Hand-over after Tuesday's visit to the refill cooperative.

They sort empty half-litre bottles by hand. The bottles arrive jumbled in open-front bins, and each must go into the next bin with its neck pointing the right way. They want a low-cost bin-picking robot arm, complete with its stand, controls and place for the bins. With their sister sites we expect 50 a year.

What it must do:
- Pick from anywhere on the floor of one bin and place in the other. The bins are theirs: 310 mm wide, 450 mm long, 183 mm high, side by side.
- Lift 0.5 kg. Bottles weigh 25 to 50 g, but part-filled samples turn up.
- Six bottles a minute, gripping within 5 mm of the aimed point.
- Run one shift a day in a dry, slightly dusty room. No oil or grease near the bottles.

Where it stands:
- Floor space 1.4 x 0.8 m. It must pass whole through a door 0.8 m wide and 2 m high.
- Under 70 kg. It must not tip when somebody pushes with 80 N at its top.
- One 230 V socket, 750 W. There is no compressed air.

People work beside it, so the moving arm should weigh less than 5 kg. When the power fails or someone hits the emergency stop, the load may sink 10 mm at most. Electrics to EN 60204-1.

They have a pillar drill and hand tools, and want to replace worn parts themselves.

Money: other robots they were shown cost too much. We need to build it for about 9,000 euros, bought parts included.

Our side: a small machine builder with lathes, mills, saws and a welding bay. Suppliers nearby mould, cast, forge, print in plastic and metal, cut and fold sheet, extrude, and coat.

## Design

**What the bins ask of the arm**

Bottles lie at any angle, so the hand must tilt to meet a face and then turn the bottle round. That takes six axes. The farthest place on the second bin's floor lies about 820 mm from the base axis.

I choose 375 mm from shoulder to elbow with a 75 mm crank, 465 mm to the wrist and 250 mm to the lip of the cup. Shoulder to elbow is then √(375² + 75²) = 382 mm. With the tool upright over a bottle on the floor, the wrist stands about 60 mm above the shoulder. The links reach 382 + 465 = 847 mm, and √(820² + 60²) = 822 mm is needed. The crank lets the forearm fold back beside the upper tube.

The worst load is the arm stretched level with 0.5 kg on it. The payload alone asks 0.5 x 9.81 x 1.10 = 5.4 Nm of the shoulder. With the arm's own weight I estimate 12.5 Nm.

**Where to put six motors**

| Layout | At the brief's limits | Verdict |
|---|---|---|
| Motors in the joints | Four geared steppers of 1.8 kg at elbow and wrist add 43 Nm at the shoulder. At half that mass they still add 22 Nm, and the arm weighs about 6 kg | Over 5 kg |
| Gantry over the bins | Stiff, but its beams stand where people lift bins out, and the hand still needs turning axes | Loses |
| Motors in a cabinet, ropes to the joints | About 2.4 kg of moving arm, and six cheap motors of one size | Chosen |

The cabinet is 380 mm square and carries the arm on its top, 700 mm above the floor. The drive unit hangs under the top plate and lifts out with the arm. Motor flanges of 56.4 mm would overlap at the 54 mm pitch, so alternate motors sit 65 mm lower.

**Ropes that must cross other joints**

Ropes led over idlers have little friction, but every joint then winds the ropes of the joints beyond it. I run them in sheaths of close-wound flat steel wire with a PTFE liner. The joints stay nearly independent, and the price is friction. At a coefficient of 0.08 the pull grows by exp(0.08 x bend).

Each drive wheel winds at a radius of 22.75 mm. A 16:1 gearbox, good for 25 Nm, turns it.

| Axis | Gravity, Nm | Rated, Nm | Sheave radius, mm | Sheath bend | Pull at wheel, N | Gearbox, Nm |
|---|---|---|---|---|---|---|
| Base turn | 0 | 10 | 55 | 70° | 200 | 4.6 |
| Shoulder | 12.5 | 20 | 45 | 180° | 575 | 13 |
| Elbow | 6.4 | 12 | 25 | 235° | 665 | 15 |
| Forearm roll | 1.5 | 5 | 14 | 360° | 585 | 13 |
| Wrist | 1.5 | 12 | 25 | 475° | 930 | 21 |
| Tool roll | small | 5 | 14 | 530° | 745 | 17 |

The wrist decides the gearbox. At a friction of 0.1 it would take the whole 25 Nm at its rating, though payload and tool ask only an eighth of that rating.

The rope is 2 mm braided HMPE with a breaking load of 3,800 N, four times the 930 N at the wrist's wheel. Its swaged nipple is weaker: it holds 1,000 N, about twice the 480 N at the joint. Steel rope would not suit the small pulleys, which are 20 mm across at the rope's centre, ten rope diameters.

**Dry joints**

Ball bearings would need grease and seals. Hard-anodised aluminium running in polymer bushes needs neither, and costs less. The base turns on a plain slewing ring with acetal sliders. The shoulder has 16 mm journals, elbow and wrist 10 mm. Each roll has a hollow spindle in two bushes, so the sheaths of wrist and tool pass through the middle at the elbow, and the hose at the wrist. The hardest-worked bush is in a roll pulley: 357 N x √2 on 6 x 3 mm is 28 MPa, and it is rated at 80 MPa.

Every joint carries its own magnetic encoder, so rope stretch does not falsify the angle.

**Gripping without compressed air**

A 29 mm bellows cup holds 22 N against the payload's 4.9 N. A small 24 V vacuum pump in the cabinet feeds it through a 4 mm hose. A depth camera on a beam 1.5 m up finds the bottles.

**When the power goes**

Shoulder, elbow, forearm roll and wrist motors have spring-applied brakes of 1 Nm. At the shoulder that holds 1 x 16 x 45/22.75 = 31.6 Nm, at elbow and wrist 17.6 Nm. They close in about 0.03 s, in which a free load falls 4.4 mm. Stopping it at the shoulder takes about 4.4 x 12.5 / (31.6 - 12.5) = 2.9 mm more, and the ropes' stretch comes on top. Without its brake the forearm roll would let the tool swing down whenever the wrist is bent. It holds 1 x 16 x 14/22.75 = 9.8 Nm there against 1.5 Nm of gravity.

This fourth brake sits in the upper row of motors, so the cabinet's roof has a notch behind its opening to let it down. It also brings the 24 V supply to 3.9 + 0.38 = 4.3 of its 4.5 A, to be measured with everything on.

The pump stops with the mains, and through an open line the cup would then let go. So the vacuum valve lets air in only under current, and a non-return valve in it shuts the line when the pump stops. The cup carries 0.5 kg until leaks have brought its vacuum down to 4.9 / 22 = 22%. How long that takes has to be tested.

**Materials and processes at 50 a year**

Arm and drive need 21 different nylon shapes. At an assumed 4,000 euros a mould, tooling would add 1,680 euros to each cell in the first year, almost a fifth of the cost aim. Sintering needs no tools and allows curved channels inside the housings.

| Pieces | Material | Process | What it asks of the shape |
|---|---|---|---|
| Fork, drums, shells, guides, collars, tool body | PA12 | Laser-sintered | Ways out for powder, blunt edges, reamed bearing seats |
| Slewing ring, journals, spindles, roll sheaves, drive wheels | Aluminium 6061-T6 | Turned | Round parts, cross holes made in jigs |
| Pulleys, ferrules, tensioners | Brass | Turned | No edge that cuts a rope |
| Arm tubes, frame | Aluminium 6063-T6 | Sawn, drilled | Square ends |
| Deck, motor plate | Aluminium 6061-T6 | Laser-cut, tapped | Flat parts |
| Cabinet and door | Steel DC01, 1.2 and 3 mm | Laser-cut, bent, welded, powder-coated | Simple bends |
| Top plate | Stainless steel 304, 3 mm | Laser-cut | Flat |
| Bin shelf | Aluminium 5052-H32, 1.5 mm | Laser-cut, bent | Two bends |
| Winch guard | Polycarbonate | Milled | Flat |

**Keeping the stand upright**

The posts are only 315 mm apart from front to back. They stand on foot rails that put the feet 625 mm apart. With the weight near the middle, 54 kg x 9.81 x 0.3125 m / 1.5 m = 110 N tips the cell.

**Cables**

Encoder leads and the hose run inside the tubes and loop round the outside of elbow and wrist. Mains cables are clipped to the cabinet's left wall and pass the winches in a closed duct. Motors and brakes plug in at one block that faces the door.

**Building and mending it**

1. Weld and coat the cabinet, and fit the electrics.
2. Screw the frame together, and add shelf and cabinet.
3. Assemble each joint with its ropes anchored, and close its shells.
4. Build the arm on the drive unit at the bench. Wind, clamp and tension the ropes, and fit the guard.
5. Lower arm and drive unit into the cabinet, plug in, add camera, buttons and bins, and home the axes.

A worn rope pulls a draw wire through its sheath as it comes out, so only its own joint is opened. Hand tools are enough.

**Check against the brief**

| Target | Verdict |
|---|---|
| Both bins' floors | Met in geometry: 847 mm against 822 mm. With the tool upright, its 52 mm body keeps the cup's centre 26 mm off the bins' walls |
| 0.5 kg | Met on torque: 12.5 of 20 Nm at the shoulder |
| Six a minute | To be tested: one pick is planned at 6.1 s of motion, without camera time |
| Within 5 mm | To be tested: one encoder count at shoulder, elbow and wrist adds up to 1.5 mm, but the elbow may give 3 to 6 mm under 10 N sideways. As 6 mm alone would miss, the side load at the cup has to be worked out, and the elbow stiffened if it passes 10 x (5 - 1.5) / 6 = 5.8 N |
| Neck the right way | To be tested: the tool roll has 340° of travel, but the camera must tell where the neck is |
| One shift a day, some dust | To be tested: rope life is unknown and the housings are open |
| No oil or grease | Met: all arm bearings run dry, and the greased gearboxes sit in the cabinet |
| No compressed air | Met: the cell has its own vacuum pump |
| 1.4 x 0.8 m, door | Met: about 1.21 x 0.67 m and 1.50 m high, with the arm folded |
| Under 70 kg | Estimated at 54 kg, to be weighed |
| 80 N push | Met by calculation: 110 N with the weight near the middle. The stretched arm takes 12.5 Nm of that and leaves about 100 N. The weight may lie up to 60 mm off the middle before 80 N tips the cell; its place is to be checked at the weighing |
| 230 V, 750 W | To be tested: the supplies can deliver 708 W before their own losses. At full output they would need 708 / 750 = 94% efficiency, which such units rarely reach, so the motors' draw must be limited to fit |
| Moving arm under 5 kg | Estimated at 2.4 kg, to be weighed |
| People beside it | Missed: at its rated 12 Nm the closing elbow can pinch a hand with 12 / 0.04 = 300 N where it may take 140 N, and a fault of the controller can swing the arm out beyond the frame |
| Sinks 10 mm at most | To be tested: a free load falls 4.4 mm before the brakes close and about 2.9 mm more until they stop it, without rope stretch, and all four joints that carry weight have one. When the mains fails the cup keeps its vacuum, but for how long is unknown |
| EN 60204-1 | To be tested. Main switch, earth studs, covers and a delayed safety stop are provided |
| Mending with hand tools | Met for ropes; pressing in new bushes is to be tested |
| 9,000 euros | Not costed. Steppers of one size, plain bushes and tool-free nylon parts serve it, but suppliers' prices for 50 a year must settle it before release |

Weak spots: rope life is unknown. Sheath friction leaves the wrist's gearbox little in hand. The tool roll's sheaths bend tightly with the wrist at its end. The housings are open to dust. After a mains failure the cup holds only as long as its lip seals. An endurance run in dust, also with the wrist at its end, must show rope life, sheath friction and whether the housings need covers. If friction passes 0.1, the wrist's rating must come down. The arm can also sweep beyond the frame, so each site needs a risk assessment. That alone protects nobody: before release the arm's swing must be limited to what the bins need, and its speed and force until measured knocks and pinches stay within ISO/TS 15066, which may cost picks a minute. No fault of the controller may lift these limits, and the gap that closes at the elbow needs a cover: the 6.4 Nm that carry the load there press with 6.4 / 0.04 = 160 N at 40 mm from the pivot, and a hand may take 140 N. Still to be worked out are stops that leave the tool room to tilt over the bins' near corners, limits on speed and force that don't hang on the controller, and a cover that folds with the elbow and clears its hose and leads. The model lacks all three.

design.py (build123d, millimetres) builds the pieces and their assembly, and ends with product, the parts list, where each made piece names the folder of its shop programs. Its other words: bodies: what moves as one, the first standing still; joins: how the copies of a body hold; joints: a tree, each at 0 in the pose drawn; stops: copies that meet at the end of a range; couples: gears, screws, belts and cables; cables: drawn only; order: each copy with the way it comes from, and how far; show: about six seconds of the product at work; yearly: how many are made in a year; spec: the ratings, loads, sizes and flows of such a product; drives: what moves each axis; tools: tool points with their payload. Part 1 of 5:

FILE: design.py
"""Bin-picking cell: a six-axis rope-driven arm on its drive cabinet, in a profile frame with two bins."""
import functools
import math

from build123d import *


# ---- Skeleton and pose
TOP = 700  # top plate above the floor
BASE_X, BASE_Y = 262, 283
SHOULDER_H = 72
UPPER_L, CRANK, CRANK_ANGLE = 375, 75, 50
FOREARM_L = 465
TOOL_L = 250
TURN_POSE, SHOULDER_POSE, ELBOW_POSE, WRIST_POSE = -30, -50, 140.5, 57.5
SWING, ROLL = 90, 170  # travel each way from the middle

# ---- Ropes and lines
ROPE, ROPE_HOLE, GROOVE_W = 2, 2.6, 2.4
ROPE_KIND = f"{ROPE} mm braided HMPE fibre rope, 12 strands, pre-stretched, breaking load 3800 N"  # steel wire rope does not suit these pulleys and sheaves
SHEATH, SHEATH_SEAT, SEAT_DEPTH, SHEATH_PITCH = 4, 4.3, 4, 4.2  # close-wound flat steel wire with a PTFE liner and a black skin, unbroken from tensioner to joint
FERRULE_D, FERRULE_FLOOR = 6, 1  # a sheath thrusts with up to 480 N at its joint and 1100 N at its tensioner, so it ends in metal
LEAD, BRANCH, HOSE, LINE_HOLE = 3.9, 2.6, 4, 4.6
NIPPLE_D, NIPPLE_L, NIPPLE_SOCKET = 4, 10, 4.2  # each rope comes with one nipple swaged on
BARREL_D, BARREL_L, BARREL_AT, SOCKET_FLOOR = 6, 5.6, 5, 1  # a brass barrel spreads the nipple's pull in the nylon
ROPE_BEND = 3 * ROPE  # where a rope dives from its groove onto a chord under it
PULLEY_D, PULLEY_W, PULLEY_BORE = 10 * ROPE, 3, 8  # the rope's centre lies level with the rim
PULLEY_R = PULLEY_D / 2
PULLEY_LEAD, PULLEY_FLOAT, PULLEY_PASS = PULLEY_R + 2, 0.2, 0.3  # from its middle to the sheath's end; the room at each side, and at its rim on the way in
KEEPER_R = PULLEY_R + ROPE / 2 + 0.4  # the wall round a pulley leaves less than a rope's thickness over its rim, so a slack rope stays on
PULLEY_PIN, PULLEY_PIN_FROM, PULLEY_PIN_TO, BLOCK_SEAT_FROM = 6, -5.3, 5.5, -6  # from the pulley's middle
PULLEY_PLAY, PULLEY_SEAT = 0.06, 5.9  # the pin is turned so much under size, and pressed into this seat
BUSH_GRIP, FLANGE_SEAT = 0.06, 0.75  # a plain bush is this much over its reamed seat, and its flange is let in so far
SHIM_RING = 0.2  # one on each side of a pivot, picked from 0.1 to 0.5 to take up its float and set its encoder's air gap

# ---- Encoder board
BOARD_W, BOARD_L, BOARD_T = 18, 34, 1
CHIP_AT, BOARD_HOLE_AT, BOARD_HOLE = 4.6, 14.5, 2.4  # from the board's head
HALL_X, HALL_AT, MARK = 5.8, 9.6, 2  # the Hall switch has a track of its own, with one 2 x 2 magnet as the mark
RING_W, RING_T = 3, 2  # section of the magnet rings
SENSOR_GAP = 1.6  # from board to magnets: 1.15 of chip and 0.45 of air
SMALL_RING, SHOULDER_RING, TURN_RING = 30, 76, 106  # poles of 1.2 mm, 160 counts a pair

# ---- Base joint: z from the shoulder axis
BASE_R, BASE_FLAT, BASE_GAP, FORK_FOOT = 60, 45, 24, -102
FORK_BORE, FORK_CEILING, FLAT_FOOT = 72, -76, -54
BASE_SLOT = [(BASE_GAP, 70), (BASE_GAP, -31), (14, -35), (14, -53)]
BASE_CAP_D, BASE_CAP_T, BASE_CAP_R, BASE_CAP_ANGLES = 76, 2.5, 29, (-55, 90, 180)
BASE_PIN, BASE_PIN_END, BASE_JOURNAL_D, BASE_JOURNAL_T = 16, 12, 68, 3
SHOULDER_R, SHOULDER_ROPE_Y, SHOULDER_LEAD, SHOULDER_SEAT, SHOULDER_CHORD = 45, 19.4, 15, 62, 29
SHOULDER_STOP_R, SHOULDER_PIN, STOP_PIN, STOP_SEAT = 30, 8, 6, 5.98
SHOULDER_PIN_L, PULL_THREAD = 20, 8  # with the near cap and journal off, the stop pin is pulled by its M5 thread and the drum lifts out
SHOULDER_Y, TUBE_FLANGE, HOSE_TROUGH = BASE_GAP - 0.5, 8, (-24, 0, -66)
FLANGE_D, FLANGE_BORE, FLANGE_T, FLANGE_Z, FLANGE_PCD, FLANGE_SCREWS = 150, 103, 12, -122, 135, 8
HUB_D, HUB_BORE, HUB_PCD, HUB_SCREWS, HUB_END = 100, 76, 88, 6, -123.6
SLIDER_T, SLIDER_D, SLIDER_L, RETAINER_T = 1.5, 119, 7, 4
TURN_R, TURN_GROOVES, TURN_CHORD, SHEAVE_END, SHEAVE_FLANGE = 55, (-131.6, -136), 45, -141, 59
SLEEVE_D, SLEEVE_L = 8, 8  # the hub screws clamp through steel sleeves
SHEAVE_SEAT = HUB_END - RETAINER_T - SLEEVE_L
TURN_STOPS, DOG_HALF = (78, -78), 9.45  # stop pins on the flange and the fork's dog

# ---- Tubes and collars
UPPER_D, UPPER_WALL, UPPER_FROM, UPPER_TO = 40, 2, 56, 248
UPPER_SCREWS, UPPER_SCREW_ANGLES, HOSE_EXIT = (84, 241), (75, 165, 255, 345), 72
SPIGOT_BORE, SPIGOT_WAY, GUIDE_Z, GUIDE_L, INLET_SPIGOT, INLET_GUIDE = 24.8, 21, 38, 8, 32, 5
FORE_D, FORE_WALL, FORE_FROM, FORE_TO = 26, 1.5, 49.5, FOREARM_L - 94
FORE_SCREW, WRIST_SCREW, WRIST_SCREW_ANGLES = 56, 42, (30, 210)
WRIST_TUBE_SCREW, WRIST_TUBE_ANGLES = -100, (45, 135, 225, 315)
CLAMP_FROM, CLAMP_SLIT = -86, 0.5  # the wrist shells stand apart from here on, so their screws squeeze the tube
LINE_EXIT, LINE_EXIT_D, LINE_EXIT_ANGLE = 92, 11, 135
COLLAR_FROM, COLLAR_TO, COLLAR_R, WRIST_L = 35, 66, 21.5, 134
BASE_COLLAR_TO, BASE_COLLAR_R = 94, 26.5

# ---- Small joints (elbow and wrist): y along the pivot, z along the output
HEAD_R, CHEEK_Y, GAP, RECESS_Y, RECESS_R = 38, 31, 18, 23, 27.3
DRUM_Y, HUB_IN, HUB_OUT, HUB_R = 17.5, 16.5, 22.5, 26.5
PIVOT_R, PIVOT_ROPE_Y, PIVOT_LEAD, PIVOT_SEAT, PIVOT_CHORD = 25, 19.6, 11, 42, 18.5
PIVOT_DIVE, PIVOT_MARK_ANGLE = 100, 25  # where the ropes leave their grooves, and how far from straight the mark is read
CAP_D, CAP_R, JOURNAL_D, JOURNAL_T, PIN, PIN_END = 44, 15, 37, 1.5, 10, 16
ELBOW_CAP, WRIST_CAP = 110, 60  # where the near caps' first screws lie
CAP_RIB_W, CAP_RIB_H, CAP_RIB_NOSE = 14, 4.2, 10
NECK_D, NECK_FROM, NECK_TO, SPINDLE_D, SPINDLE_BORE = 30, 33, 46, 20, 13
TAIL_D, TAIL_BORE, TAIL_SEAT, TAIL_BUSH_L, TAIL_BOSS = 14, 10.5, 16, 5, 23  # the spindle's second bearing
DRUM_BACK, CAVITY_R, CAVITY_FROM, CAVITY_TO = -7, 16.3, 3.4, 27.3
SPINDLE_FROM, SPINDLE_TO, ROLL_FROM, ROLL_RIM_FROM, ROLL_TO = -1.5, 72, 3.7, 10.8, 30.9
ROLL_R, ROLL_GROOVES, ROLL_RING_Z = 14, {-1: 13.8, 1: 18}, 25
ROLL_PULLEY_X, ROLL_PULLEY_Y, ROLL_SEAT_Y = -18.6, 14.5, 14.2  # the pulleys stand a little outside the sheave's tangents, clear of its dog
ROLL_BOSS, ROLL_SLIT = 4.7, 4.4  # from a roll sheath's axis to the flanks of its boss; the seat is slit toward the cheek, where its wall would not sinter
PULLEY_ASIDE = ROLL_BOSS + PULLEY_PASS  # a pulley slides in so far beside its place, past that boss
ROLL_CHORD, ROLL_SOCKET, ROLL_WRAP, ROLL_MARK_ANGLE = 9.6, 4.5, 210, 160  # the wrap counts to the middle of the chord, at half travel
CHORD_HOLE = 2.2
ROLL_ROPE_CHORD = ROLL_CHORD - (CHORD_HOLE - ROPE) / 2  # the rope lies on its hole's inner wall
CROSS_PIN, CROSS_PIN_L, CROSS_PIN_Z, CROSS_PIN_ANGLES = 3, 8, 22.5, (225, 315)
DOG, DOG_L, DOG_Z, DOG_TIP, DOG_ANGLE, ROLL_STOP_L = 2.5, 8, 5.8, 15.1, 245, 12
DRUM_SCREWS, DRUM_SCREW_Y, DRUM_NOTCH = [(-23, 24), (23, 24)], -9, 6.2
PEG_D, PEG_L, PEG_SOCKET, PEG_SLOT = 5.6, 2.5, 5.8, 6.2  # one peg has a round socket, the other a slot that takes up the scatter of their distance
SHELL_WALL, HOLLOW_FROM, BEND_R, PORT_Z = 3.5, 47, 55, -50
LIP_W, ELBOW_LIP, WRIST_LIP, INNER_LIP = 9.6, -4, -6.5, 1.5  # along the slanted port: its lips end here, 1 thick
# Limb sections: distance from the pivot, depth, width, corner radius
ELBOW_ROWS = [(0, 56, 61, 16), (24, 56, 61, 17), (47, 56, 61, 18), (68, 56, 61, 20), (84, 57, 60, 22), (100, 58, 58, 24), (116, 58, 56, 25), (130, 57, 54, 26), (142, 55, 53, 26), (152, 51, 50, 24.5)]
WRIST_ROWS = [(0, 60, 61, 18), (24, 59, 61, 19), (47, 57, 60, 21), (64, 55, 58, 23), (78, 53, 54, 24), (90, 48, 48, 23), (97, 44, 44, 21.5), (103, 41, 41, 20)]
ELBOW_SLOT, WRIST_SLOT, SLOT_HALF = -97, -72, 11
ELBOW_BOLT, WRIST_BOLT, BOLT_X, BOLT_SEAT = 13, -92, 17, 10
ELBOW_SEAM, WRIST_SEAM, SEAM_W, SEAM_DEPTH = 76, 71, 0.6, 0.5  # where head and limb meet, midway between two sections
ELBOW_ROOM = (26, 26, 27, 30, 33, 34, 32, 30)  # width of the hollow at each section: the cheeks' roots are 17 thick
TIES, TIE_W, TIE_PITCH = [(17, -64, 0), (-15, -106.5, 35)], 12, 13  # posts that join the elbow's shells: x and z of the screw, and the lean toward the dowel
TIE_PIN, TIE_PIN_L, TIE_INSERT_D, TIE_INSERT_L = 4, 16, 5, 8
TIE_SLOT, TIE_CLEAR = (5, 4.1), 4.8  # the second dowel's slot, and the screws' holes to ISO 273 coarse
TIE_LIP, WEB_END = 12.5, -72.5  # the lip beside the second screw's head and the web between the channels end here, over 1 thick
FUNNEL = 4  # depth of the guides' mouths inside the tubes
FAR_LINES = [(-7.8, -2.8), (-7.8, 2.8), (7.8, 0)]  # beside the sheaths in the upper tube
WRIST_LINES = [(-1.4, -8), (1.4, 8)]

# ---- Suction tool: z from the wrist pivot
TOOL_FROM, TOOL_R, TOOL_TAPER, TOOL_TO, TOOL_TIP_R = 38, 26, 138, 176, 16
STEM_D, STEM_FROM, STEM_TO, STEM_SCREW, STEM_SCREW_ANGLE = 17, 128, 214, 138, 210
TOOL_SCREW_ANGLES = (150, 210, 330, 30)
CUP_D, CUP_THREAD, CUP_PITCH, BUMPER_D, BUMPER_T = 29, 9.73, 0.907, 25, 3.5  # G1/8

# ---- Drive unit
TOP_T, DECK_T, MOTOR_PLATE_T = 3, 6, 10
DECK_Z = TOP + SHOULDER_H + FLANGE_Z - DECK_T
UNIT_X, DECK_Y = (18, 362), (160, 340)
SPACERS, SPACER_D = [(40, 228), (40, 326), (340, 228), (340, 326), (190, 228)], 14
MOTOR_Y, MOTOR_FOOT, NEMA, NEMA_HOLES, NEMA_PILOT = 210, 320, 56.4, 47.14, 38.1  # NEMA 23
MOTOR_ROW = (4, 1, 3, 2, 5, 0)  # places of axes 1 to 6 from the left: elbow and wrist pull hardest, so their sheaths have the straightest way
MOTORS = [(55 + 54 * k, 355 if k % 2 else 420) for k in MOTOR_ROW]
GEARBOX_L, MOTOR_L, SHAFT_ROOT, SHAFT_D, KEY_W = 55, 76, 14, 12, 4
BRAKED, BRAKE_D, BRAKE_L = (2, 3, 4, 5), 56, 29  # the axes that carry weight
WHEEL_D, WHEEL_L, WHEEL_R, WHEEL_FROM, WHEEL_WASHER_T = 50, 26, 22.75, 13, 1.2
CLAMP_CIRCLE, WHEEL_WAY, WAY_MOUTH, WHEEL_EYE, EYE_ANGLE, EYE_FROM, WHEEL_WRAP = 15, 6, 9, 4, 30, 3.2, 840  # the ropes' tails come out on the wheel's front
CLAMP_LOOP, CLAMP_LEG = 3.1, 6  # each tail lies in a U round its screw, so the washer bears level on both legs
WHEEL_Y = MOTOR_Y - WHEEL_FROM - WHEEL_L / 2
BAR_Z, BAR_T, BAR_W, BAR_SCREWS = 468, 12, 36, [x for x, _ in MOTORS]
PLATE_SCREWS = (28, 120, 240, 284, 352)
TENSIONER_Z, TENSIONER_L, TENSIONER_HEAD, TENSIONER_Y = 448, 60, 12, 8
TURN_PULLEY_Y, BLOCK_H, BLOCK_SCREW, BLOCK_SCREW_Y = -96, 32, 11, -7
BLOCK_L, BLOCK_Y = 26, -5
BRACKET_SCREWS, TURN_BOARD_Z = [(-84, -15), (-84, 15)], SHEAVE_END - SENSOR_GAP
PLUG_PITCH, PLUG_FIX, PLUG_BLOCK_H = 24, 186, 16
GUARD_X, GUARD_Z, GUARD_T, GUARD_NOTCH = (28, 352), (326, 462), 3, (64, 385)  # the notch passes the main switch as the unit goes in
PILLARS = [(97, 440), (337, 440), (163, 350), (229, 440), (283, 350)]  # the last two carry clips too
PILLAR_L, PILLAR_AF, PILLAR_THREAD, PILLAR_NECK = 40, 7, 8, 1.05
HANDLE_X, HANDLE_Y, HANDLE_PITCH, HANDLE_H = 166, 288, 112, 48

# ---- Cabinet
CAB, CAB_FOOT, SHEET, ROOF_T = 380, 100, 1.2, 3  # roof and front frame are of one plate
ROOF_Z = TOP - TOP_T - ROOF_T
EDGE_BREAK = 0.3  # on the sheets' cut edges that a hand meets
TOP_SCREWS = [(32, 8), (190, 8), (348, 8), (32, 357), (348, 357)]
DOOR_X, DOOR_Z, DOOR_Y, DOOR_DEPTH = (3, 377), (103, 692), -19, 15.5
OPENING_X, OPENING_Z = (25, 350), (125, 670)
HINGE, HINGE_ZS, DOOR_SWING = (371, -12), (170, 625), 100
LOCK_X, LOCK_ZS, LOCK_HOLE = 46, (590, 205), 20.2
HINGE_L, CLIP_Z = 15, 15.3
WALL_SCREW_Z, FLOOR_SCREW_XS = 600, (18, 362)
MAIN_SWITCH_AT, PANEL_HOLE = (130, 656), 22.3
DOOR_SWITCH_AT, DOOR_SWITCH_BODY, DOOR_SWITCH_NECK = (100, 681), (36, 18, 20), 12

# ---- Electrics
PANEL_X, PANEL_Y, PANEL_Z, PANEL_T = (30, 340), (40, 360), 110, 5
PANEL_SCREWS = [(x, y) for x in (40, 330) for y in (52, 186, 320)]
DRIVERS, DRIVER_HOLES = [(75 + 44 * k, 285) for k in MOTOR_ROW], 112
RAIL_AT, RAIL_L, RAIL_HOLES = (185, 95), 280, 264  # top-hat rail EN 60715, 35 x 7.5
CONTROLLER_X, RELAY_X, CONTACTOR_XS, TERMINALS_X, BRAKE_RELAY_X = 258, 191, (156, 110), 73, 315.5
CONTROLLER, RELAY, CONTACTOR, TERMINALS, BRAKE_RELAY = (90, 60, 20), (90, 100, 4), (58, 58, 8), (50, 40, 5), (80, 76, 1)  # length, height, poles
MOTOR_SUPPLY, CONTROL_SUPPLY = (225, 124, 41, 9), (129, 97, 30, 7)  # length, width, height, poles
PUMP_AT, PUMP_HOLES, VALVE_AT, VALVE_HOLES = (170, 185), 104, (285, 185), 44
SUPPLY48_AT, SUPPLY48_HOLES, SUPPLY24_AT, SUPPLY24_HOLES = (200, 255), (150, 50), (185, 228), (105, 77)
FAN_AT, FAN_HOLES, INLET_AT, EARTH_AT = (305, 228), 71.5, (75, 235), (100, 290)
SUPPLY48_THREAD, SUPPLY24_THREAD, TERMINAL_BAY, POLE_PITCH = 5, 3.5, 17, 9.5  # depth of the tapped holes; the terminals' end of a supply
INLET_BODY, BOOT_WALL, BOOT_R, BOOT_ENDS, BOOT_SPOUT = (27.1, 47.1), 1.5, 3.8, (-10, -38), -29
SWITCH_BODY, SWITCH_ENTRIES, SWITCH_ENTRY_X = 46, (9, -9), 12  # its two cables enter from below, out of the duct
DUCT_W, DUCT_H, DUCT_FLOOR, DUCT_L, DUCT_FIX = 40, 25, 1.5, 268, 200
CLIP_T, CLIP_W, CLIP_REACH, CORD, BUNDLE = 1.2, 10, 8, 6, 10  # P-clips: band, and from the cable's side to the screw; the cables' diameters
FEED_Z, DROP_Y, DOOR_CABLE_Y = 335, 78, 48  # where cables run on the left wall
WALL_CLIP_AT = [(190, FEED_Z, -90), (305, FEED_Z, -90), (DROP_Y, 295, 0), (DROP_Y, 230, 0), (DOOR_CABLE_Y, 560, 180), (DOOR_CABLE_Y, 380, 180)]
STRAP_AT, STAY_AT, DOOR_STUDS = (60, 150), (60, 170), [(320, 150), (170, 170)]
GLANDS, DATA_SOCKETS = [(110, 150), (145, 150)], [(185, 150), (225, 150)]
COMPUTER_AT, COMPUTER, COMPUTER_HOLES = (165, 250), (130, 105, 36), 75  # VESA 75
COMPUTER_PORTS = (-45, -15, 15, 45)  # supply, network, camera, controller

# ---- Frame of slot 8 profiles
PROFILE, SLOT, LIP, CORE = 30, 8.2, 2.2, 6.8
SHIM = 1  # between cabinet and left posts, chosen to suit the welded width
LEFT_X, MIDDLE_X, RIGHT_X, FRONT_Y, REAR_Y = -PROFILE / 2 - SHIM, CAB + PROFILE / 2, 1138, 30, 345
FOOT_H, SHORT_TOP, HIDDEN_TOP, TALL_TOP = 13, 694, 630, 1500
CAB_RAIL_Z, LOW_RAIL_Z = CAB_FOOT - SHEET - PROFILE / 2, 135
POST_FOOT, OUTRIGGER, FOOT_INSET = FOOT_H + PROFILE, 175, 20  # the posts stand on rails that reach out before and behind them
BIN_Z, SHELF_T = 517, 1.5
BIN_RAIL_Z, TOP_SIDE_Z, BEAM_Z = BIN_Z - SHELF_T - PROFILE / 2, SHORT_TOP - PROFILE / 2, TALL_TOP - PROFILE / 2
KEY_HOLE, END_THREAD, FOOT_HOLE = 6.5, 20, 8.5
STATION_Z, STATION, BUTTON_PITCH, STOP_Z, STOP_BOX = 1136, (64, 162, 50), 30, 1020, (66, 66, 53)
STATION_FIX, STOP_FIX = 140, 48
CAMERA_X, CAMERA_FIX = 722, 110
BIN_XS, BIN_W, BIN_H, BIN_WALL = (566, 878), 310, 183, 2.5
SHELF_X, SHELF_Y, SHELF_LIP, SHELF_STOP = (411, 1033), (-43.5, 362.5), 12, 26
SHELF_WINDOW, SHELF_SCREW_XS = (236, 275), (416, 722, 1028)

# ---- Screws: head diameter, head height, key
CAP_HEADS = {3: (5.5, 3, 2.5), 4: (7, 4, 3), 5: (8.5, 5, 4), 6: (10, 6, 5)}
BUTTON_HEADS = {3: (5.7, 1.65, 2), 4: (7.6, 2.2, 2.5), 5: (9.5, 2.75, 3), 6: (10.5, 3.3, 4), 8: (14, 4.4, 5)}
PAN_HEADS = {2.9: (5.5, 2.4), 3.5: (6.6, 2.9)}
CLEAR = {2.9: 3.2, 3: 3.4, 3.5: 3.9, 4: 4.5, 5: 5.5, 6: 6.6}
PIN_GRIP = 0.05  # a dowel pin's seat in nylon is reamed this much under
PILOT = {2.9: 2.3, 3.5: 2.8}
POINT = 0.3  # length of a drill's point, in diameters

X, Y, Z = Vector(1, 0, 0), Vector(0, 1, 0), Vector(0, 0, 1)
UP = (Align.CENTER, Align.CENTER, Align.MIN)
SIDES = (-1, 1)  # near, far
FLIP, ACROSS = Rot(180, 0, 0), Rot(0, 90, 0)

# ---- Frames of the links
BASE = Pos(BASE_X, BASE_Y, TOP + SHOULDER_H)
TURRET = BASE * Rot(0, 0, TURN_POSE)
UPPER = TURRET * Rot(0, SHOULDER_POSE, 0)
ELBOW = UPPER * Pos(CRANK, 0, UPPER_L) * Rot(0, CRANK_ANGLE, 0)
FOREARM = ELBOW * Rot(0, ELBOW_POSE - CRANK_ANGLE, 0)
WRIST = FOREARM * Pos(0, 0, FOREARM_L)
HAND = WRIST * Rot(0, WRIST_POSE, 0)
INLET = ELBOW.inverse() * UPPER * Pos(0, 0, UPPER_TO)  # the upper tube's end, in the elbow's frame


def sin(angle):
    return math.sin(math.radians(angle))


def cos(angle):
    return math.cos(math.radians(angle))


def at(point, way, x=None):
    """A place whose z points that way."""
    return Plane(origin=point, z_dir=way, x_dir=x).location


def radial(angle, r, z):
    """A place on a cylinder about z, pointing outward."""
    return at((r * cos(angle), r * sin(angle), z), (cos(angle), sin(angle), 0), (-sin(angle), cos(angle), 0))


def cheek(side, y, angle=0):
    """A place on the pivot axis, pointing out of that side; its x lies at that angle from +z toward +x."""
    return at((0, side * y, 0), Y * side, (sin(angle), 0, cos(angle)))


def circle_of(r, angles):
    return [(r * cos(a), r * sin(a)) for a in angles]


def grid(w, h):
    return [(x * w / 2, y * h / 2) for x in SIDES for y in SIDES]


def rod(d, start, end, *places, mode=Mode.ADD):
    """A cylinder from start to end along the z of each place."""
    with Locations(*(places or [Pos()])), Locations((0, 0, min(start, end))):
        Cylinder(d / 2, abs(end - start), align=UP, mode=mode)


def bore(d, start, end, *places):
    rod(d, start, end, *places, mode=Mode.SUBTRACT)


def blind(d, start, end, *places):
    """A drilled hole with its point."""
    bore(d, start, end, *places)
    with Locations(*(places or [Pos()])), Locations((0, 0, end)):
        Cone(d / 2, 0, POINT * d, align=UP, mode=Mode.SUBTRACT)


def block(xs, ys, zs, *places, mode=Mode.ADD):
    with Locations(*(places or [Pos()])), Locations(tuple(sum(v) / 2 for v in (xs, ys, zs))):
        Box(*(abs(v[1] - v[0]) for v in (xs, ys, zs)), mode=mode)


def pocket(xs, ys, zs, *places):
    block(xs, ys, zs, *places, mode=Mode.SUBTRACT)


def outline(plane, corners):
    """A sketch through corners (u, v) or (u, v, radius)."""
    if sum(a[0] * b[1] - a[1] * b[0] for a, b in zip(corners, [*corners[1:], corners[0]])) < 0:
        corners = corners[::-1]
    with BuildSketch(plane) as sketch:
        Polygon(*[c[:2] for c in corners], align=None)
        for u, v, r in [c for c in corners if len(c) == 3]:
            fillet(sketch.vertices().sort_by_distance((u, v, 0))[0], r)
    return sketch.sketch


def turn(corners, mode=Mode.ADD):
    """Revolves corners (r, z) about z."""
    revolve(outline(Plane.XZ, corners), Axis.Z, mode=mode)


def slab(w, h, r, start, end, place=Pos(), mode=Mode.ADD):
    """A rounded rectangle from start to end along the place's z."""
    with BuildSketch(Plane(place).offset(start)) as sketch:
        RectangleRounded(w, h, r)
    extrude(sketch.sketch, end - start, mode=mode)


def break_edges(*faces):
    chamfer(ShapeList(faces).edges(), EDGE_BREAK)


def locating_slot(length, width, depth, place, other):
    """A slot sunk along the place's z, which points at the other place."""
    with BuildSketch(Plane(place.position, other.position - place.position, Plane(place).z_dir)) as sketch:
        SlotOverall(length, width)
    extrude(sketch.sketch, depth, mode=Mode.SUBTRACT)


def sector(place, r0, r1, half, height, mode=Mode.ADD):
    """Part of a ring, half degrees to each side of the place's x."""
    side = Plane(place * Rot(0, 0, -half) * Rot(90, 0, 0))
    revolve(outline(side, [(r0, 0), (r1, 0), (r1, height), (r0, height)]), Axis(place), 2 * half, mode=mode)


def groove(r, z, rim):
    """Corners of a rope groove whose rope lies at radius r."""
    return [(rim, z - GROOVE_W / 2), (r - ROPE / 2, z - GROOVE_W / 2, 0.9), (r - ROPE / 2, z + GROOVE_W / 2, 0.9), (rim, z + GROOVE_W / 2)]


def fork_slot(half_outline):
    """Cuts the slot between two cheeks, with a round end."""
    *sides, (w, z) = half_outline
    right = [sides[0], *[(*p, 4) for p in sides[1:]], (w, z, w - 0.5)]
    extrude(outline(Plane.YZ, right + [(-c[0], *c[1:]) for c in right[::-1]]), 70, both=True, mode=Mode.SUBTRACT)


def rope_lead(side, r, y, lean):
    """Where a pivot's rope leaves its sheave, pointing along the rope."""
    return at((-side * r * cos(lean), side * y, -r * sin(lean)), (side * sin(lean), 0, -cos(lean)), Y * side)


def dive(r, chord):
    """The angle from where a rope leaves its groove to the middle of its chord."""
    return math.degrees(math.acos((chord - ROPE_BEND) / (r - ROPE_BEND)))


def anchor(chord, angle, sense, z, before=BARREL_AT):
    """A place on the chord that ends a rope wound about z in that sense: its z is the way of the pull, its x the sheave's axis."""
    pull = Vector(sense * sin(angle), -sense * cos(angle), 0)
    return at(Vector(chord * cos(angle), chord * sin(angle), z) + pull * before, pull, Z)


def pivot_anchor(side, r, chord, y):
    return cheek(side, 0) * anchor(chord, PIVOT_DIVE + dive(r, chord), 1, y)


def rope_tunnel(place, r, chord, side=1):
    """The rope's way from its groove to the barrel at the place, and a pocket for the nipple that is open to one side."""
    inward = math.copysign(1, place.inverse().position.Y)
    straight = (r - ROPE_BEND) * sin(dive(r, chord)) - BARREL_AT
    with BuildSketch(Plane(place * Plane.YZ.location)) as way_in:
        with BuildLine():
            Line((0, 0), (0, straight))
            JernArc((0, straight), (0, 1), ROPE_BEND, -inward * dive(r, chord))
            offset(amount=GROOVE_W / 2)
        make_face()
    extrude(way_in.sketch, GROOVE_W / 2 - 0.05, both=True, mode=Mode.SUBTRACT)
    pocket((-side * NIPPLE_SOCKET / 2, side * 10), (-NIPPLE_SOCKET / 2, NIPPLE_SOCKET / 2), (-BARREL_D / 2 - NIPPLE_L - 0.5, 0), place)
    bore(BARREL_D - PIN_GRIP, -4.5 if side > 0 else -10, 10, place * ACROSS)


def bend_at(r, angle, sense, z):
    """The middle of the bend on which a rope, wound about z in that sense, leaves its groove at that angle; its x points there."""
    return at((*circle_of(r - ROPE_BEND, [angle])[0], z), Z * sense, (cos(angle), sin(angle), 0))


def ball_track(ball):
    return ROPE_BEND + (ball - ROPE) / 2


def rope_bed(place, angle, ball):
    """A round-bottomed bend that runs from a groove's floor into the rope's hole without an edge."""
    with BuildPart() as bed:
        with BuildSketch(Plane(place * Rot(90, 0, 0))), Locations((ball_track(ball) + ball, 0)):
            SlotCenterToCenter(2 * ball, ball)
        revolve(axis=Axis(place), revolution_arc=angle)
        block((-20, ball_track(ball)), (-20, 20), (-ball, ball), place * Rot(0, 0, angle), mode=Mode.INTERSECT)
    add(bed.part, mode=Mode.SUBTRACT)


def pulley_pocket(place, length):
    """Closes round the rope on a pulley, and runs out along the place's x."""
    slab(length, 2 * KEEPER_R, KEEPER_R - 0.1, -PULLEY_W / 2 - PULLEY_FLOAT, PULLEY_W / 2 + PULLEY_FLOAT, place * Pos(length / 2 - KEEPER_R, 0), Mode.SUBTRACT)


def roll_pulley_pocket(centre):
    """Closes round the rope on a pulley in a drum. The rope runs on to the roll sheave; the pulley comes in from the drum's back."""
    half, reach = PULLEY_W / 2 + PULLEY_FLOAT, PULLEY_ASIDE + PULLEY_R + PULLEY_PASS
    bore(2 * KEEPER_R, -half, half, at(centre, Y, X))
    pocket((0, reach), (-half, half), (0, KEEPER_R), centre)
    pocket((ROLL_BOSS - PULLEY_R, reach), (-half, half), (-PULLEY_LEAD - SEAT_DEPTH, 0), centre)


def mark_seat(place):
    bore(MARK + 0.1, -1, MARK, place)


def ferrule_seat(place, way_in=SEAT_DEPTH):
    bore(FERRULE_D + 0.3, -FERRULE_FLOOR, way_in, place)


def cheek_board(y, ring):
    """An encoder board in the far cheek, its chip under the magnet ring."""
    return at((0, y, CHIP_AT - (ring - RING_W) / 2), -Y, X)


def in_bundle(axis, side):
    """Where a sheath lies in the guides; the inner four run on to the wrist."""
    return side * (-1) ** axis * SHEATH_PITCH / 2, side * SHEATH_PITCH * (1.5 if axis < 5 else 0.5)


CAP_HOLES = circle_of(CAP_R, (0, 120, 240))
BASE_CAP_HOLES = circle_of(BASE_CAP_R, [-a for a in BASE_CAP_ANGLES])
HUB_HOLES = circle_of(HUB_PCD / 2, range(30, 360, 360 // HUB_SCREWS))
FLANGE_HOLES = circle_of(FLANGE_PCD / 2, range(0, 360, 360 // FLANGE_SCREWS))
STOP_HOLES = circle_of(FLANGE_PCD / 2, TURN_STOPS)
PULL_END = at((0, 0, SHOULDER_PIN_L), -Z)
BOARD_SCREW = Pos(0, -BOARD_HOLE_AT, 0)
PIVOT_BOARD = cheek_board(HUB_OUT + SENSOR_GAP, SMALL_RING)
SHOULDER_BOARD = cheek_board(SHOULDER_Y + SENSOR_GAP, SHOULDER_RING)
ROLL_BOARD = at((-SMALL_RING / 2 - SENSOR_GAP, 0, ROLL_RING_Z + RING_T / 2 + CHIP_AT), X, Y)
TURN_BOARD = at((CHIP_AT - (TURN_RING - RING_W) / 2, 0, TURN_BOARD_Z), Z, -Y)
OVER_HALL = Pos(HALL_X, -HALL_AT, SENSOR_GAP)
TURN_MARK, SHOULDER_MARK, PIVOT_MARK = TURN_BOARD * OVER_HALL, SHOULDER_BOARD * OVER_HALL, Rot(0, PIVOT_MARK_ANGLE, 0) * PIVOT_BOARD * OVER_HALL
ROLL_MARK = radial(ROLL_MARK_ANGLE, SMALL_RING / 2, (ROLL_BOARD * OVER_HALL).position.Z) * FLIP
TURN_ANCHORS = [anchor(TURN_CHORD, 90 + 90 * s, s, z) for s, z in zip(SIDES, TURN_GROOVES)]
SHOULDER_ANCHORS = [pivot_anchor(s, SHOULDER_R, SHOULDER_CHORD, SHOULDER_ROPE_Y) for s in SIDES]
PIVOT_ANCHORS = [pivot_anchor(s, PIVOT_R, PIVOT_CHORD, PIVOT_ROPE_Y) for s in SIDES]
ROLL_ANCHORS = [anchor(ROLL_CHORD, s * (90 - ROLL_WRAP), -s, ROLL_GROOVES[s], ROLL_SOCKET) for s in SIDES]
ROLL_DIVE, WHEEL_DIVE = dive(ROLL_R, ROLL_ROPE_CHORD), dive(WHEEL_R, (ROPE - WHEEL_EYE) / 2)
ROLL_BENDS = [bend_at(ROLL_R, s * (90 - ROLL_WRAP + ROLL_DIVE), -s, ROLL_GROOVES[s]) for s in SIDES]
WHEEL_BEND_ANGLES = [s * (WHEEL_DIVE - 90 - EYE_ANGLE) - 90 for s in SIDES]
WHEEL_BENDS = [bend_at(WHEEL_R, angle, -s, WHEEL_L / 2 - s * EYE_FROM) for s, angle in zip(SIDES, WHEEL_BEND_ANGLES)]
CROSS_PINS = [radial(a, TAIL_BORE / 2, CROSS_PIN_Z) for a in CROSS_PIN_ANGLES]
ROLL_DOG = radial(DOG_ANGLE, DOG_TIP - DOG_L, DOG_Z)
ROLL_STOP = Rot(0, 0, DOG_ANGLE - 180) * Pos(DOG / sin(180 - ROLL), 0, ROLL_RIM_FROM - 0.3 - ROLL_STOP_L)  # the dog meets it at each end of travel
WHEEL_EYES = [radial(-90 - s * EYE_ANGLE, CLAMP_CIRCLE, WHEEL_L / 2 - s * EYE_FROM) for s in SIDES]
WHEEL_WAYS = circle_of(CLAMP_CIRCLE, [-90 - s * EYE_ANGLE for s in SIDES])
ROPE_CLAMPS = [(-s * CLAMP_CIRCLE, 0) for s in SIDES]
ROLL_PULLEYS = [at((ROLL_PULLEY_X, s * ROLL_PULLEY_Y, ROLL_GROOVES[s] - PULLEY_R), Y * s, X) for s in SIDES]
SHOULDER_FERRULES = [rope_lead(s, SHOULDER_R, SHOULDER_ROPE_Y, SHOULDER_LEAD) * Pos(0, 0, SHOULDER_SEAT) for s in SIDES]
PIVOT_FERRULES = [rope_lead(s, PIVOT_R, PIVOT_ROPE_Y, PIVOT_LEAD) * Pos(0, 0, PIVOT_SEAT) for s in SIDES]
ROLL_FERRULES = [at((ROLL_PULLEY_X - PULLEY_R, s * ROLL_SEAT_Y, p.position.Z - PULLEY_LEAD), -Z) for s, p in zip(SIDES, ROLL_PULLEYS)]
BLOCK_FERRULE = at((0, -PULLEY_R, SEAT_DEPTH - BLOCK_H), -Z)
TIE_SCREWS = [at((x, 0, z), Y, (sin(lean), 0, -cos(lean))) for x, z, lean in TIES]
TIE_PINS = [p * Pos(TIE_PITCH, 0) for p in TIE_SCREWS]
ELBOW_WAYS = [[p.position for p in (INLET * Pos(*in_bundle(3, s), 44), seat * Pos(0, 0, 22), seat)] for s, seat in zip(SIDES, PIVOT_FERRULES)]  # of the elbow's own sheaths
LINE_PORT = at((0, -29, PORT_Z), (0, -sin(25), cos(25)), X)
ELBOW_BOLTS = [INLET * at((s * BOLT_X, 0, ELBOW_BOLT), -Y, Z) for s in SIDES]
WRIST_BOLTS = [at((s * BOLT_X, 0, WRIST_BOLT), -Y, Z) for s in SIDES]
WRIST_COLLAR = Pos(0, 0, COLLAR_TO - WRIST_L) * Rot(180, 0, 0)
WRIST_SCREW_Z = COLLAR_TO - WRIST_L - WRIST_SCREW
WRIST_TUBE_SCREWS = [radial(a, 19, WRIST_TUBE_SCREW) for a in WRIST_TUBE_ANGLES]


# ======== Base joint
def make_base_fork():
    cap_y = BASE_FLAT - BASE_CAP_T
    journal_y = cap_y - BASE_JOURNAL_T
    with BuildPart() as fork:
        with BuildSketch(Plane.XZ):
            with BuildLine():
                Polyline((0, BASE_R), (0, FORK_FOOT), (BASE_R, FORK_FOOT), (BASE_R, 0))
                CenterArc((0, 0), BASE_R, 0, 90)
            make_face()
        revolve(axis=Axis.Z)
        for s in SIDES:  # flat cheeks, which run out on a ramp at the top plate
            extrude(outline(Plane.YZ, [(s * BASE_FLAT, 70), (s * BASE_FLAT, FLAT_FOOT, 12), (s * (BASE_R + 1), -SHOULDER_H), (s * (BASE_R + 1), 70)]), 70, both=True, mode=Mode.SUBTRACT)
        fork_slot(BASE_SLOT)
        revolve(outline(Plane.XY, [(0, -BASE_GAP), (54.8, -BASE_GAP), (58.4, -13), (59.8, -5), (59.8, 5), (58.4, 13), (54.8, BASE_GAP), (0, BASE_GAP)]), Axis.Y, mode=Mode.SUBTRACT)  # room for the drum
        turn([(0, FORK_FOOT), (0, FORK_FOOT - 3), (HUB_BORE / 2 - 0.6, FORK_FOOT - 3), (HUB_BORE / 2 - 0.1, FORK_FOOT - 2.5), (HUB_BORE / 2 - 0.1, FORK_FOOT)])  # pilot in the hub
        bore(FORK_BORE, FORK_FOOT - 3, FORK_CEILING)
        slab(64, 27, 10, FORK_CEILING, -40, mode=Mode.SUBTRACT)  # way for the sheaths
        slab(24, 8, 3.9, 0, 50, at(HOSE_TROUGH, (-cos(20), 0, sin(20)), (sin(20), 0, cos(20))) * Pos(8, 0), Mode.SUBTRACT)  # open trough in which the hose slides
        for a in range(0, 360, 360 // HUB_SCREWS):
            sector(Location((0, 0, FORK_FOOT), (0, 0, a)), 40, 56.5, 20, 26, Mode.SUBTRACT)
        bore(6, FORK_FOOT, FORK_FOOT + 15, *HUB_HOLES)  # for the inserts
        sector(Location((0, 0, FORK_FOOT), (0, 0, 180)), BASE_R - 1, 71, DOG_HALF, 10)  # stop dog
        for s in SIDES:
            side = cheek(s, 0)
            bore(BASE_CAP_D + 0.5, cap_y, BASE_FLAT, side)
            bore(BASE_JOURNAL_D + 0.3, journal_y, cap_y, side)
            bore(BASE_PIN, 0, cap_y, side)
            with Locations(cheek(s, journal_y)):
                CounterSinkHole(BASE_PIN / 2, BASE_PIN / 2 + 0.8, 2, 90)
            bore(PILOT[3.5], 29.5, cap_y, *[side * Pos(p) for p in BASE_CAP_HOLES])
            for a, half in ((-50, 28), (-135, 32), (117, 48)):  # pockets between the ribs
                sector(cheek(s, journal_y) * Rot(0, 0, a), 14, 32, half, -10.5, Mode.SUBTRACT)
            extrude(outline(Plane.XY.offset(FORK_CEILING - 1), [(-48, s * 28.5, 2), (48, s * 28.5, 2), (38, s * 41, 2), (-38, s * 41, 2)]), 40, mode=Mode.SUBTRACT)  # hollow cheek
            lead = rope_lead(s, SHOULDER_R, SHOULDER_ROPE_Y, SHOULDER_LEAD)
            bore(ROPE_HOLE, 20, SHOULDER_SEAT, lead)
            ferrule_seat(SHOULDER_FERRULES[s > 0], 10)
        bore(SHOULDER_PIN - PIN_GRIP, 0, cap_y, cheek(-1, 0) * Pos(SHOULDER_STOP_R, 0))
        board_pocket(SHOULDER_BOARD)
        pocket((-5, 5), (-BOARD_L - 12, -BOARD_L), (-0.5, 14), SHOULDER_BOARD)  # way for its plug
    return fork.part


def board_pocket(place):
    pocket((-BOARD_W / 2 - 0.15, BOARD_W / 2 + 0.15), (-BOARD_L - 0.15, 0.15), (-BOARD_T, 8), place)


def make_shoulder_drum():
    half, rim, spigot = SHOULDER_Y, SHOULDER_R + 1.5, UPPER_D / 2 - UPPER_WALL - 0.2
    with BuildPart() as flange:  # tube and collar stand on it
        turn([(0, UPPER_FROM - TUBE_FLANGE), (BASE_COLLAR_R, UPPER_FROM - TUBE_FLANGE), (BASE_COLLAR_R, UPPER_FROM), (0, UPPER_FROM)])
        block((-30, 30), (-half, half), (0, UPPER_FROM), mode=Mode.INTERSECT)
    with BuildPart() as drum:
        Sphere(BASE_R - 1, rotation=(90, 0, 0))
        extrude(outline(Plane.XZ, [(0, 0), (70, 25), (70, UPPER_FROM), (-70, UPPER_FROM), (-70, 25)]), half, both=True, mode=Mode.INTERSECT)
        bore(2 * SHOULDER_R + 8, -15, 15, cheek(1, 0))
        for s in SIDES:  # two sheaves, with a gap to lay the ropes in
            bore(2 * rim + 6, SHOULDER_ROPE_Y - GROOVE_W / 2, half, cheek(s, 0))
            revolve(outline(Plane.XY, [(c[0], s * c[1], *c[2:]) for c in [(0, 11.8), (14, 11.8), (17, 15), (rim, 15), *groove(SHOULDER_R, SHOULDER_ROPE_Y, rim), (rim, half), (0, half)]]), Axis.Y)
        turn([(0, GUIDE_Z), (17, GUIDE_Z), (17, UPPER_FROM), (spigot, UPPER_FROM), (spigot, 95), (spigot - 1, 96), (0, 96)])
        add(flange.part)
        bore(SPIGOT_WAY, GUIDE_Z, 96)
        bore(SPIGOT_BORE, GUIDE_Z, GUIDE_Z + GUIDE_L + 0.5)
        guide_keyway(SPIGOT_BORE, Pos(0, 0, GUIDE_Z), 0)
        for s in SIDES:
            bore(BASE_PIN + 2, 0, half, cheek(s, 0))
            bore(24.4, half - FLANGE_SEAT, half, cheek(s, 0))
            rope_tunnel(SHOULDER_ANCHORS[s > 0], SHOULDER_R, SHOULDER_CHORD)
        sector(cheek(1, half), SHOULDER_RING / 2 - RING_W - 0.1, SHOULDER_RING / 2 + 0.1, 180, -RING_T, Mode.SUBTRACT)
        mark_seat(SHOULDER_MARK)
        sector(cheek(-1, half), SHOULDER_STOP_R - SHOULDER_PIN / 2 - 0.4, SHOULDER_STOP_R + SHOULDER_PIN / 2 + 0.4, SWING, -4.5, Mode.SUBTRACT)  # stop groove
        bore(SHOULDER_PIN + 0.3, -4.5, 0, *[cheek(-1, half, s * SWING) * Pos(SHOULDER_STOP_R, 0) for s in SIDES])
        bore(PILOT[3.5], 0, spigot, *[radial(a, 1, UPPER_SCREWS[0]) for a in UPPER_SCREW_ANGLES])
        bore(7, 0, spigot, radial(180, 1, HOSE_EXIT))
        bore(6, 0, 14, at((-spigot, 0, HOSE_EXIT), (cos(35), 0, sin(35))))  # eases the hose's bend
    return drum.part


def make_base_cap():
    with BuildPart() as cap:
        turn([(0, 0), (BASE_CAP_D / 2, 0), (BASE_CAP_D / 2, BASE_CAP_T, 0.6), (0, BASE_CAP_T)])
        with Locations(*[(*p, BASE_CAP_T) for p in BASE_CAP_HOLES]):
            CounterBoreHole(CLEAR[3.5] / 2, 3.8, 1)
    return cap.part

def journal_profile(flange_d, flange_t, pin, length):
    r = pin / 2 - 0.04  # leaves room for the hard coat
    return [(0, -length), (r - 0.6, -length), (r, 0.6 - length), (r, 0), (flange_d / 2, 0), (flange_d / 2, flange_t), (0, flange_t)]


BASE_JOURNAL = journal_profile(BASE_JOURNAL_D, BASE_JOURNAL_T, BASE_PIN, BASE_FLAT - BASE_CAP_T - BASE_JOURNAL_T - BASE_PIN_END)
JOURNAL = journal_profile(JOURNAL_D, JOURNAL_T, PIN, CHEEK_Y - JOURNAL_T - PIN_END)


def make_base_journal():
    with BuildPart() as journal:
        turn(BASE_JOURNAL)
        bore(CLEAR[3.5], 0, BASE_JOURNAL_T, *BASE_CAP_HOLES)
    return journal.part


def make_slewing_ring():
    with BuildPart() as ring:
        rod(FLANGE_D, 0, FLANGE_T)
        bore(FLANGE_BORE, 0, FLANGE_T)
        chamfer(ring.edges().filter_by(GeomType.CIRCLE), 0.5)
        bore(CLEAR[6], 0, FLANGE_T, *FLANGE_HOLES)
        bore(STOP_SEAT, 0, FLANGE_T, *STOP_HOLES)
    return ring.part


HUB_H, HUB_SHOULDER = FORK_FOOT - HUB_END, FLANGE_Z + FLANGE_T + SLIDER_T - HUB_END
HUB_R_RUN = HUB_D / 2 - 0.1  # the sliders close by 0.08 when they are pressed in
HUB_OUTSIDE = [(HUB_R_RUN - 0.5, 0), (HUB_R_RUN, 0.5), (HUB_R_RUN, HUB_SHOULDER), (BASE_R, HUB_SHOULDER), (BASE_R, HUB_H)]


def make_slewing_hub():
    with BuildPart() as hub:
        turn([(HUB_BORE / 2, 0), *HUB_OUTSIDE, (HUB_BORE / 2, HUB_H)])
        bore(CLEAR[5], 0, HUB_H, *HUB_HOLES)
    return hub.part


def make_slewing_retainer():
    with BuildPart() as retainer:
        rod(2 * BASE_R, 0, RETAINER_T)
        bore(HUB_BORE, 0, RETAINER_T)
        bore(CLEAR[5], 0, RETAINER_T, *HUB_HOLES)
    return retainer.part


SLIDER_OUTSIDE = [(FLANGE_BORE / 2 - 0.4, SLIDER_T - SLIDER_L), (FLANGE_BORE / 2 + 0.04, SLIDER_T - SLIDER_L + 0.8), (FLANGE_BORE / 2 + 0.04, 0), (SLIDER_D / 2, 0), (SLIDER_D / 2, SLIDER_T)]


def make_slider():
    with BuildPart() as slider:
        turn([(HUB_D / 2, SLIDER_T - SLIDER_L), *SLIDER_OUTSIDE, (HUB_D / 2 + 0.5, SLIDER_T), (HUB_D / 2, SLIDER_T - 0.5)])
    return slider.part


def make_turning_sheave():
    top, rim, inner = HUB_END - RETAINER_T, TURN_R + 2, FORK_BORE / 2
    with BuildPart() as sheave:
        turn([(inner, SHEAVE_END, 2), (SHEAVE_FLANGE, SHEAVE_END), (SHEAVE_FLANGE, TURN_GROOVES[1] - 2), *groove(TURN_R, TURN_GROOVES[1], rim), *groove(TURN_R, TURN_GROOVES[0], rim), (rim, top), (HUB_BORE / 2 - 0.1, top), (HUB_BORE / 2 - 0.1, top + 6.5), (HUB_BORE / 2 - 0.6, top + 7), (inner, top + 7)])
        bore(SLEEVE_D - PIN_GRIP, SHEAVE_END, top, *HUB_HOLES)
        bore(9.2, SHEAVE_END, SHEAVE_SEAT, *HUB_HOLES)
        sector(Pos(0, 0, SHEAVE_END), TURN_RING / 2 - RING_W - 0.1, TURN_RING / 2 + 0.1, 180, RING_T, Mode.SUBTRACT)
        mark_seat(TURN_MARK)
        for place in TURN_ANCHORS:
            rope_tunnel(place, TURN_R, TURN_CHORD, -1)
    return sheave.part


def collar(start, end, r, tip_r, bores, ribs, holes, hole_d):
    """A ribbed band and a smooth nose; bores are corners from the nose back."""
    band = start + 0.45 * (end - start)
    with BuildPart() as part:
        with BuildSketch(Plane.XZ):
            with BuildLine():
                Polyline((tip_r, end), *bores, (r - 1, start), (r, start + 1), (r, band))
                ThreePointArc((r, band), ((r + tip_r) / 2 + 0.7, (band + end) / 2), (tip_r, end))
            make_face()
        revolve(axis=Axis.Z)
        pocket((r - 0.4, r + 1), (-0.5, 0.5), (start, band - 1), *[Rot(0, 0, (k + 0.5) * 360 / ribs) for k in range(ribs)])
        bore(CLEAR[hole_d], -8, 0, *holes)
        bore(2 * hole_d + 0.4, 0, 8, *holes)
    return part.part


BASE_COLLAR_SCREWS = [radial(a, 23.5, UPPER_SCREWS[0]) for a in UPPER_SCREW_ANGLES]
FORE_COLLAR_SCREWS = [radial(a, 17, FORE_SCREW) for a in TOOL_SCREW_ANGLES[::2]]
WRIST_COLLAR_SCREWS = [radial(-a, 19.5, WRIST_SCREW) for a in WRIST_SCREW_ANGLES]
COLLAR_BORES = [(FORE_D / 2 + 0.1, COLLAR_TO), (FORE_D / 2 + 0.1, 49.7), (FORE_D / 2 + 0.6, 49.2), (16.1, 49.2), (16.1, COLLAR_FROM + 0.5), (16.6, COLLAR_FROM)]


def make_base_collar():
    r = UPPER_D / 2 + 0.1
    with BuildPart() as part:
        add(collar(UPPER_FROM, BASE_COLLAR_TO, BASE_COLLAR_R, 22.5, [(r, BASE_COLLAR_TO), (r, UPPER_FROM + 0.5), (r + 0.5, UPPER_FROM)], 36, BASE_COLLAR_SCREWS, 3.5))
        bore(7, 0, 30, radial(180, 1, HOSE_EXIT))
    return part.part


def make_forearm_collar():
    return collar(COLLAR_FROM, COLLAR_TO, COLLAR_R, 15.5, COLLAR_BORES, 30, FORE_COLLAR_SCREWS, 3)


def make_wrist_collar():
    return collar(COLLAR_FROM, COLLAR_TO, COLLAR_R - 1.5, 14.5, COLLAR_BORES, 30, WRIST_COLLAR_SCREWS, 2.9)


UPPER_HOLES = [(a, z, CLEAR[3.5]) for z in UPPER_SCREWS for a in UPPER_SCREW_ANGLES] + [(180, HOSE_EXIT, 11)]
FORE_HOLES = [(a, FORE_SCREW, CLEAR[3]) for a in TOOL_SCREW_ANGLES[::2]] + [(a, FOREARM_L + WRIST_SCREW_Z, PILOT[2.9]) for a in WRIST_SCREW_ANGLES]
FORE_HOLES += [(a, FOREARM_L + WRIST_TUBE_SCREW, PILOT[2.9]) for a in WRIST_TUBE_ANGLES] + [(LINE_EXIT_ANGLE, LINE_EXIT, LINE_EXIT_D)]


def tube(d, wall, start, end, holes):
    with BuildPart() as part:
        rod(d, start, end)
        bore(d - 2 * wall, start, end)
        for angle, z, size in holes:
            bore(size, 0, d, radial(angle, 1, z))
    return part.part


def make_upper_tube():
    return tube(UPPER_D, UPPER_WALL, UPPER_FROM, UPPER_TO, UPPER_HOLES)


def make_forearm_tube():
    return tube(FORE_D, FORE_WALL, FORE_FROM, FORE_TO, FORE_HOLES)


def guide_keyway(d, place, start=1.9):
    pocket((0, d / 2 + 1.3), (-1.55, 1.55), (start, 6.2), place)


def guide_profile(d, length, flange_d):
    return [(flange_d / 2, -2), (flange_d / 2, 0), (d / 2, 0), (d / 2, length - 0.6), (d / 2 - 0.6, length)]


def sheath_guide(d, length, flange_d, rows, lines):
    """A flanged plug whose window keeps the sheaths side by side; a funnel leads to it from inside the tube."""
    with BuildPart() as guide:
        turn([(0, -2), *guide_profile(d, length, flange_d), (d / 2 - 1.6, length), (SHEATH, length - FUNNEL), (0, length - FUNNEL)])
        slab(2 * SHEATH_PITCH + 0.5, rows * SHEATH_PITCH + 0.5, SHEATH / 2, -2, length, mode=Mode.SUBTRACT)
        chamfer(guide.faces().sort_by(Axis.Z)[0].inner_wires()[0].edges(), 0.4)
        bore(LINE_HOLE, -2, length, *lines)
    return guide.part


def make_upper_guide():
    with BuildPart() as guide:
        add(sheath_guide(SPIGOT_BORE - 0.3, GUIDE_L, 28, 4, FAR_LINES))
        block((SPIGOT_BORE / 2 - 1, SPIGOT_BORE / 2 + 1), (-1.4, 1.4), (2, 6))  # key
    return guide.part


def make_wrist_guide():
    with BuildPart() as guide:
        add(sheath_guide(FORE_D - 2 * FORE_WALL - 0.3, 22, FORE_D, 2, [(x, -y) for x, y in WRIST_LINES]))
        bore(PILOT[2.9], 0, 10, *[radial(-a, 2.8, FORE_TO - FOREARM_L - WRIST_SCREW_Z) for a in WRIST_SCREW_ANGLES])
        blind(CLEAR[2.9], -2, 0, *[radial(a, 10, FORE_TO - FOREARM_L - WRIST_TUBE_SCREW) * FLIP for a in WRIST_TUBE_ANGLES])  # room for the tips of the screws that tap the tube
    return guide.part


ELBOW_GUIDE_L, ELBOW_GUIDE_BORE = 4.5, 10.2


def make_elbow_guide():
    """A bell mouth that leads the four sheaths of wrist and tool into the roll spindle; they twist together along the forearm."""
    with BuildPart() as guide:
        turn([(ELBOW_GUIDE_BORE / 2, -2, 4), *guide_profile(TAIL_SEAT - 0.3, ELBOW_GUIDE_L, 22), (ELBOW_GUIDE_BORE / 2, ELBOW_GUIDE_L, 0.5)])
    return guide.part


def make_ferrule():
    with BuildPart() as ferrule:
        rod(FERRULE_D, -FERRULE_FLOOR, SEAT_DEPTH)
        bore(ROPE_HOLE, -FERRULE_FLOOR, 0)
        bore(SHEATH_SEAT, 0, SEAT_DEPTH)
    return ferrule.part


# ======== Elbow and wrist
def elbow_section(s):
    """The section's place at s from the pivot: straight, round the bend, then along the tube."""
    straight = CRANK / sin(CRANK_ANGLE) - BEND_R * math.tan(math.radians(CRANK_ANGLE / 2))
    angle = min(max(math.degrees((s - straight) / BEND_R), 0), CRANK_ANGLE)
    beyond = s - straight - BEND_R * math.radians(angle)
    return Pos(BEND_R, 0, -straight) * Rot(0, -angle, 0) * Pos(-BEND_R, 0, -beyond)


def limb(rows, wall=0, mode=Mode.ADD):
    sections = []
    for place, depth, width, r in rows:
        with BuildSketch(Plane(place)) as section:
            RectangleRounded(depth - 2 * wall, width - 2 * wall, r - wall)
        sections.append(section.sketch)
    loft(sections, mode=mode)


def seam(place, depth, width, r):
    """A fine groove round a section of that size."""
    with BuildSketch(Plane(place)) as ring:
        Rectangle(depth + 4, width + 4)
        RectangleRounded(depth - 2 * SEAM_DEPTH, width - 2 * SEAM_DEPTH, r - SEAM_DEPTH, mode=Mode.SUBTRACT)
    extrude(ring.sketch, SEAM_W / 2, both=True, mode=Mode.SUBTRACT)


def tie_posts(ties, half, mode=Mode.ADD):
    for tie in ties:
        slab(TIE_PITCH + TIE_W, TIE_W, TIE_W / 2 - 0.5, -half, half, tie * Pos(TIE_PITCH / 2, 0), mode)


def housing(rows, room, seam_at, slot_end, lip, middle, cap_angle, bolts, ties=()):
    """A ball head with two cheeks on a hollow limb; middle is the drum's angle at half travel."""
    with BuildPart() as hollow:
        limb(room, SHELL_WALL)
        pocket((-4.5, 4.5), (-4.5, 4.5), (-30, 30), *bolts)  # posts for the cross screws
        tie_posts(ties, CHEEK_Y, Mode.SUBTRACT)
    with BuildPart() as part:
        Sphere(HEAD_R, rotation=(90, 0, 90))
        block((-40, 40), (-CHEEK_Y, CHEEK_Y), (-40, 40), mode=Mode.INTERSECT)
        limb(rows)
        seam(seam_at, *[(a + b) / 2 for a, b in zip(rows[3][1:], rows[4][1:])])
        add(hollow.part, mode=Mode.SUBTRACT)
        fork_slot([(GAP, 50), (GAP, -41), (SLOT_HALF, -56), (SLOT_HALF, slot_end)])
        bore(2 * RECESS_R, -RECESS_Y, RECESS_Y, cheek(1, 0))
        for s in SIDES:
            side = cheek(s, 0, cap_angle if s < 0 else 0)
            bore(JOURNAL_D + 0.3, CHEEK_Y - JOURNAL_T, CHEEK_Y, side)
            with Locations(cheek(s, CHEEK_Y - JOURNAL_T)):
                CounterSinkHole(PIN / 2, PIN / 2 + 0.6, 10, 90)
            bore(PILOT[2.9], RECESS_Y, CHEEK_Y, *[side * Pos(p) for p in CAP_HOLES])
            sector(cheek(s, RECESS_Y, middle), 16.3, 22.4, 10, -2.4)  # stop dog
            lead = rope_lead(s, PIVOT_R, PIVOT_ROPE_Y, PIVOT_LEAD)  # the rope's channel and the seat of its sheath
            pocket((-3, 1.5), (-1.5, 1.5), (0, PIVOT_SEAT - 5), lead)
            rod(9.5, PIVOT_SEAT - 5, PIVOT_SEAT + SEAT_DEPTH, lead)
            bore(ROPE_HOLE, PIVOT_SEAT - 6, PIVOT_SEAT, lead)
            ferrule_seat(PIVOT_FERRULES[s > 0])
        board_pocket(PIVOT_BOARD)
        bore(3, -BOARD_T - 4.2, 0, PIVOT_BOARD * BOARD_SCREW)  # for an M2 insert
        pocket((-5, 5), (-BOARD_L - 8, -BOARD_L), (-0.5, 12), PIVOT_BOARD)  # way for its plug
        slab(10, 5, 2.4, -14, 22, LINE_PORT, Mode.SUBTRACT)  # slanted port for lead and hose
        slab(LIP_W, 7, 3.4, lip, 10, LINE_PORT * Pos(0, -1.2), Mode.SUBTRACT)  # its outer lip ends blunt
        bore(CLEAR[3], -30, 30, *bolts)
        bore(6.2, BOLT_SEAT, 30, *bolts)
        with BuildSketch(*[Plane(b).offset(-BOLT_SEAT) for b in bolts]):
            RegularPolygon(2.85, 6, major_radius=False)
        extrude(amount=-20, mode=Mode.SUBTRACT)
    return part.part
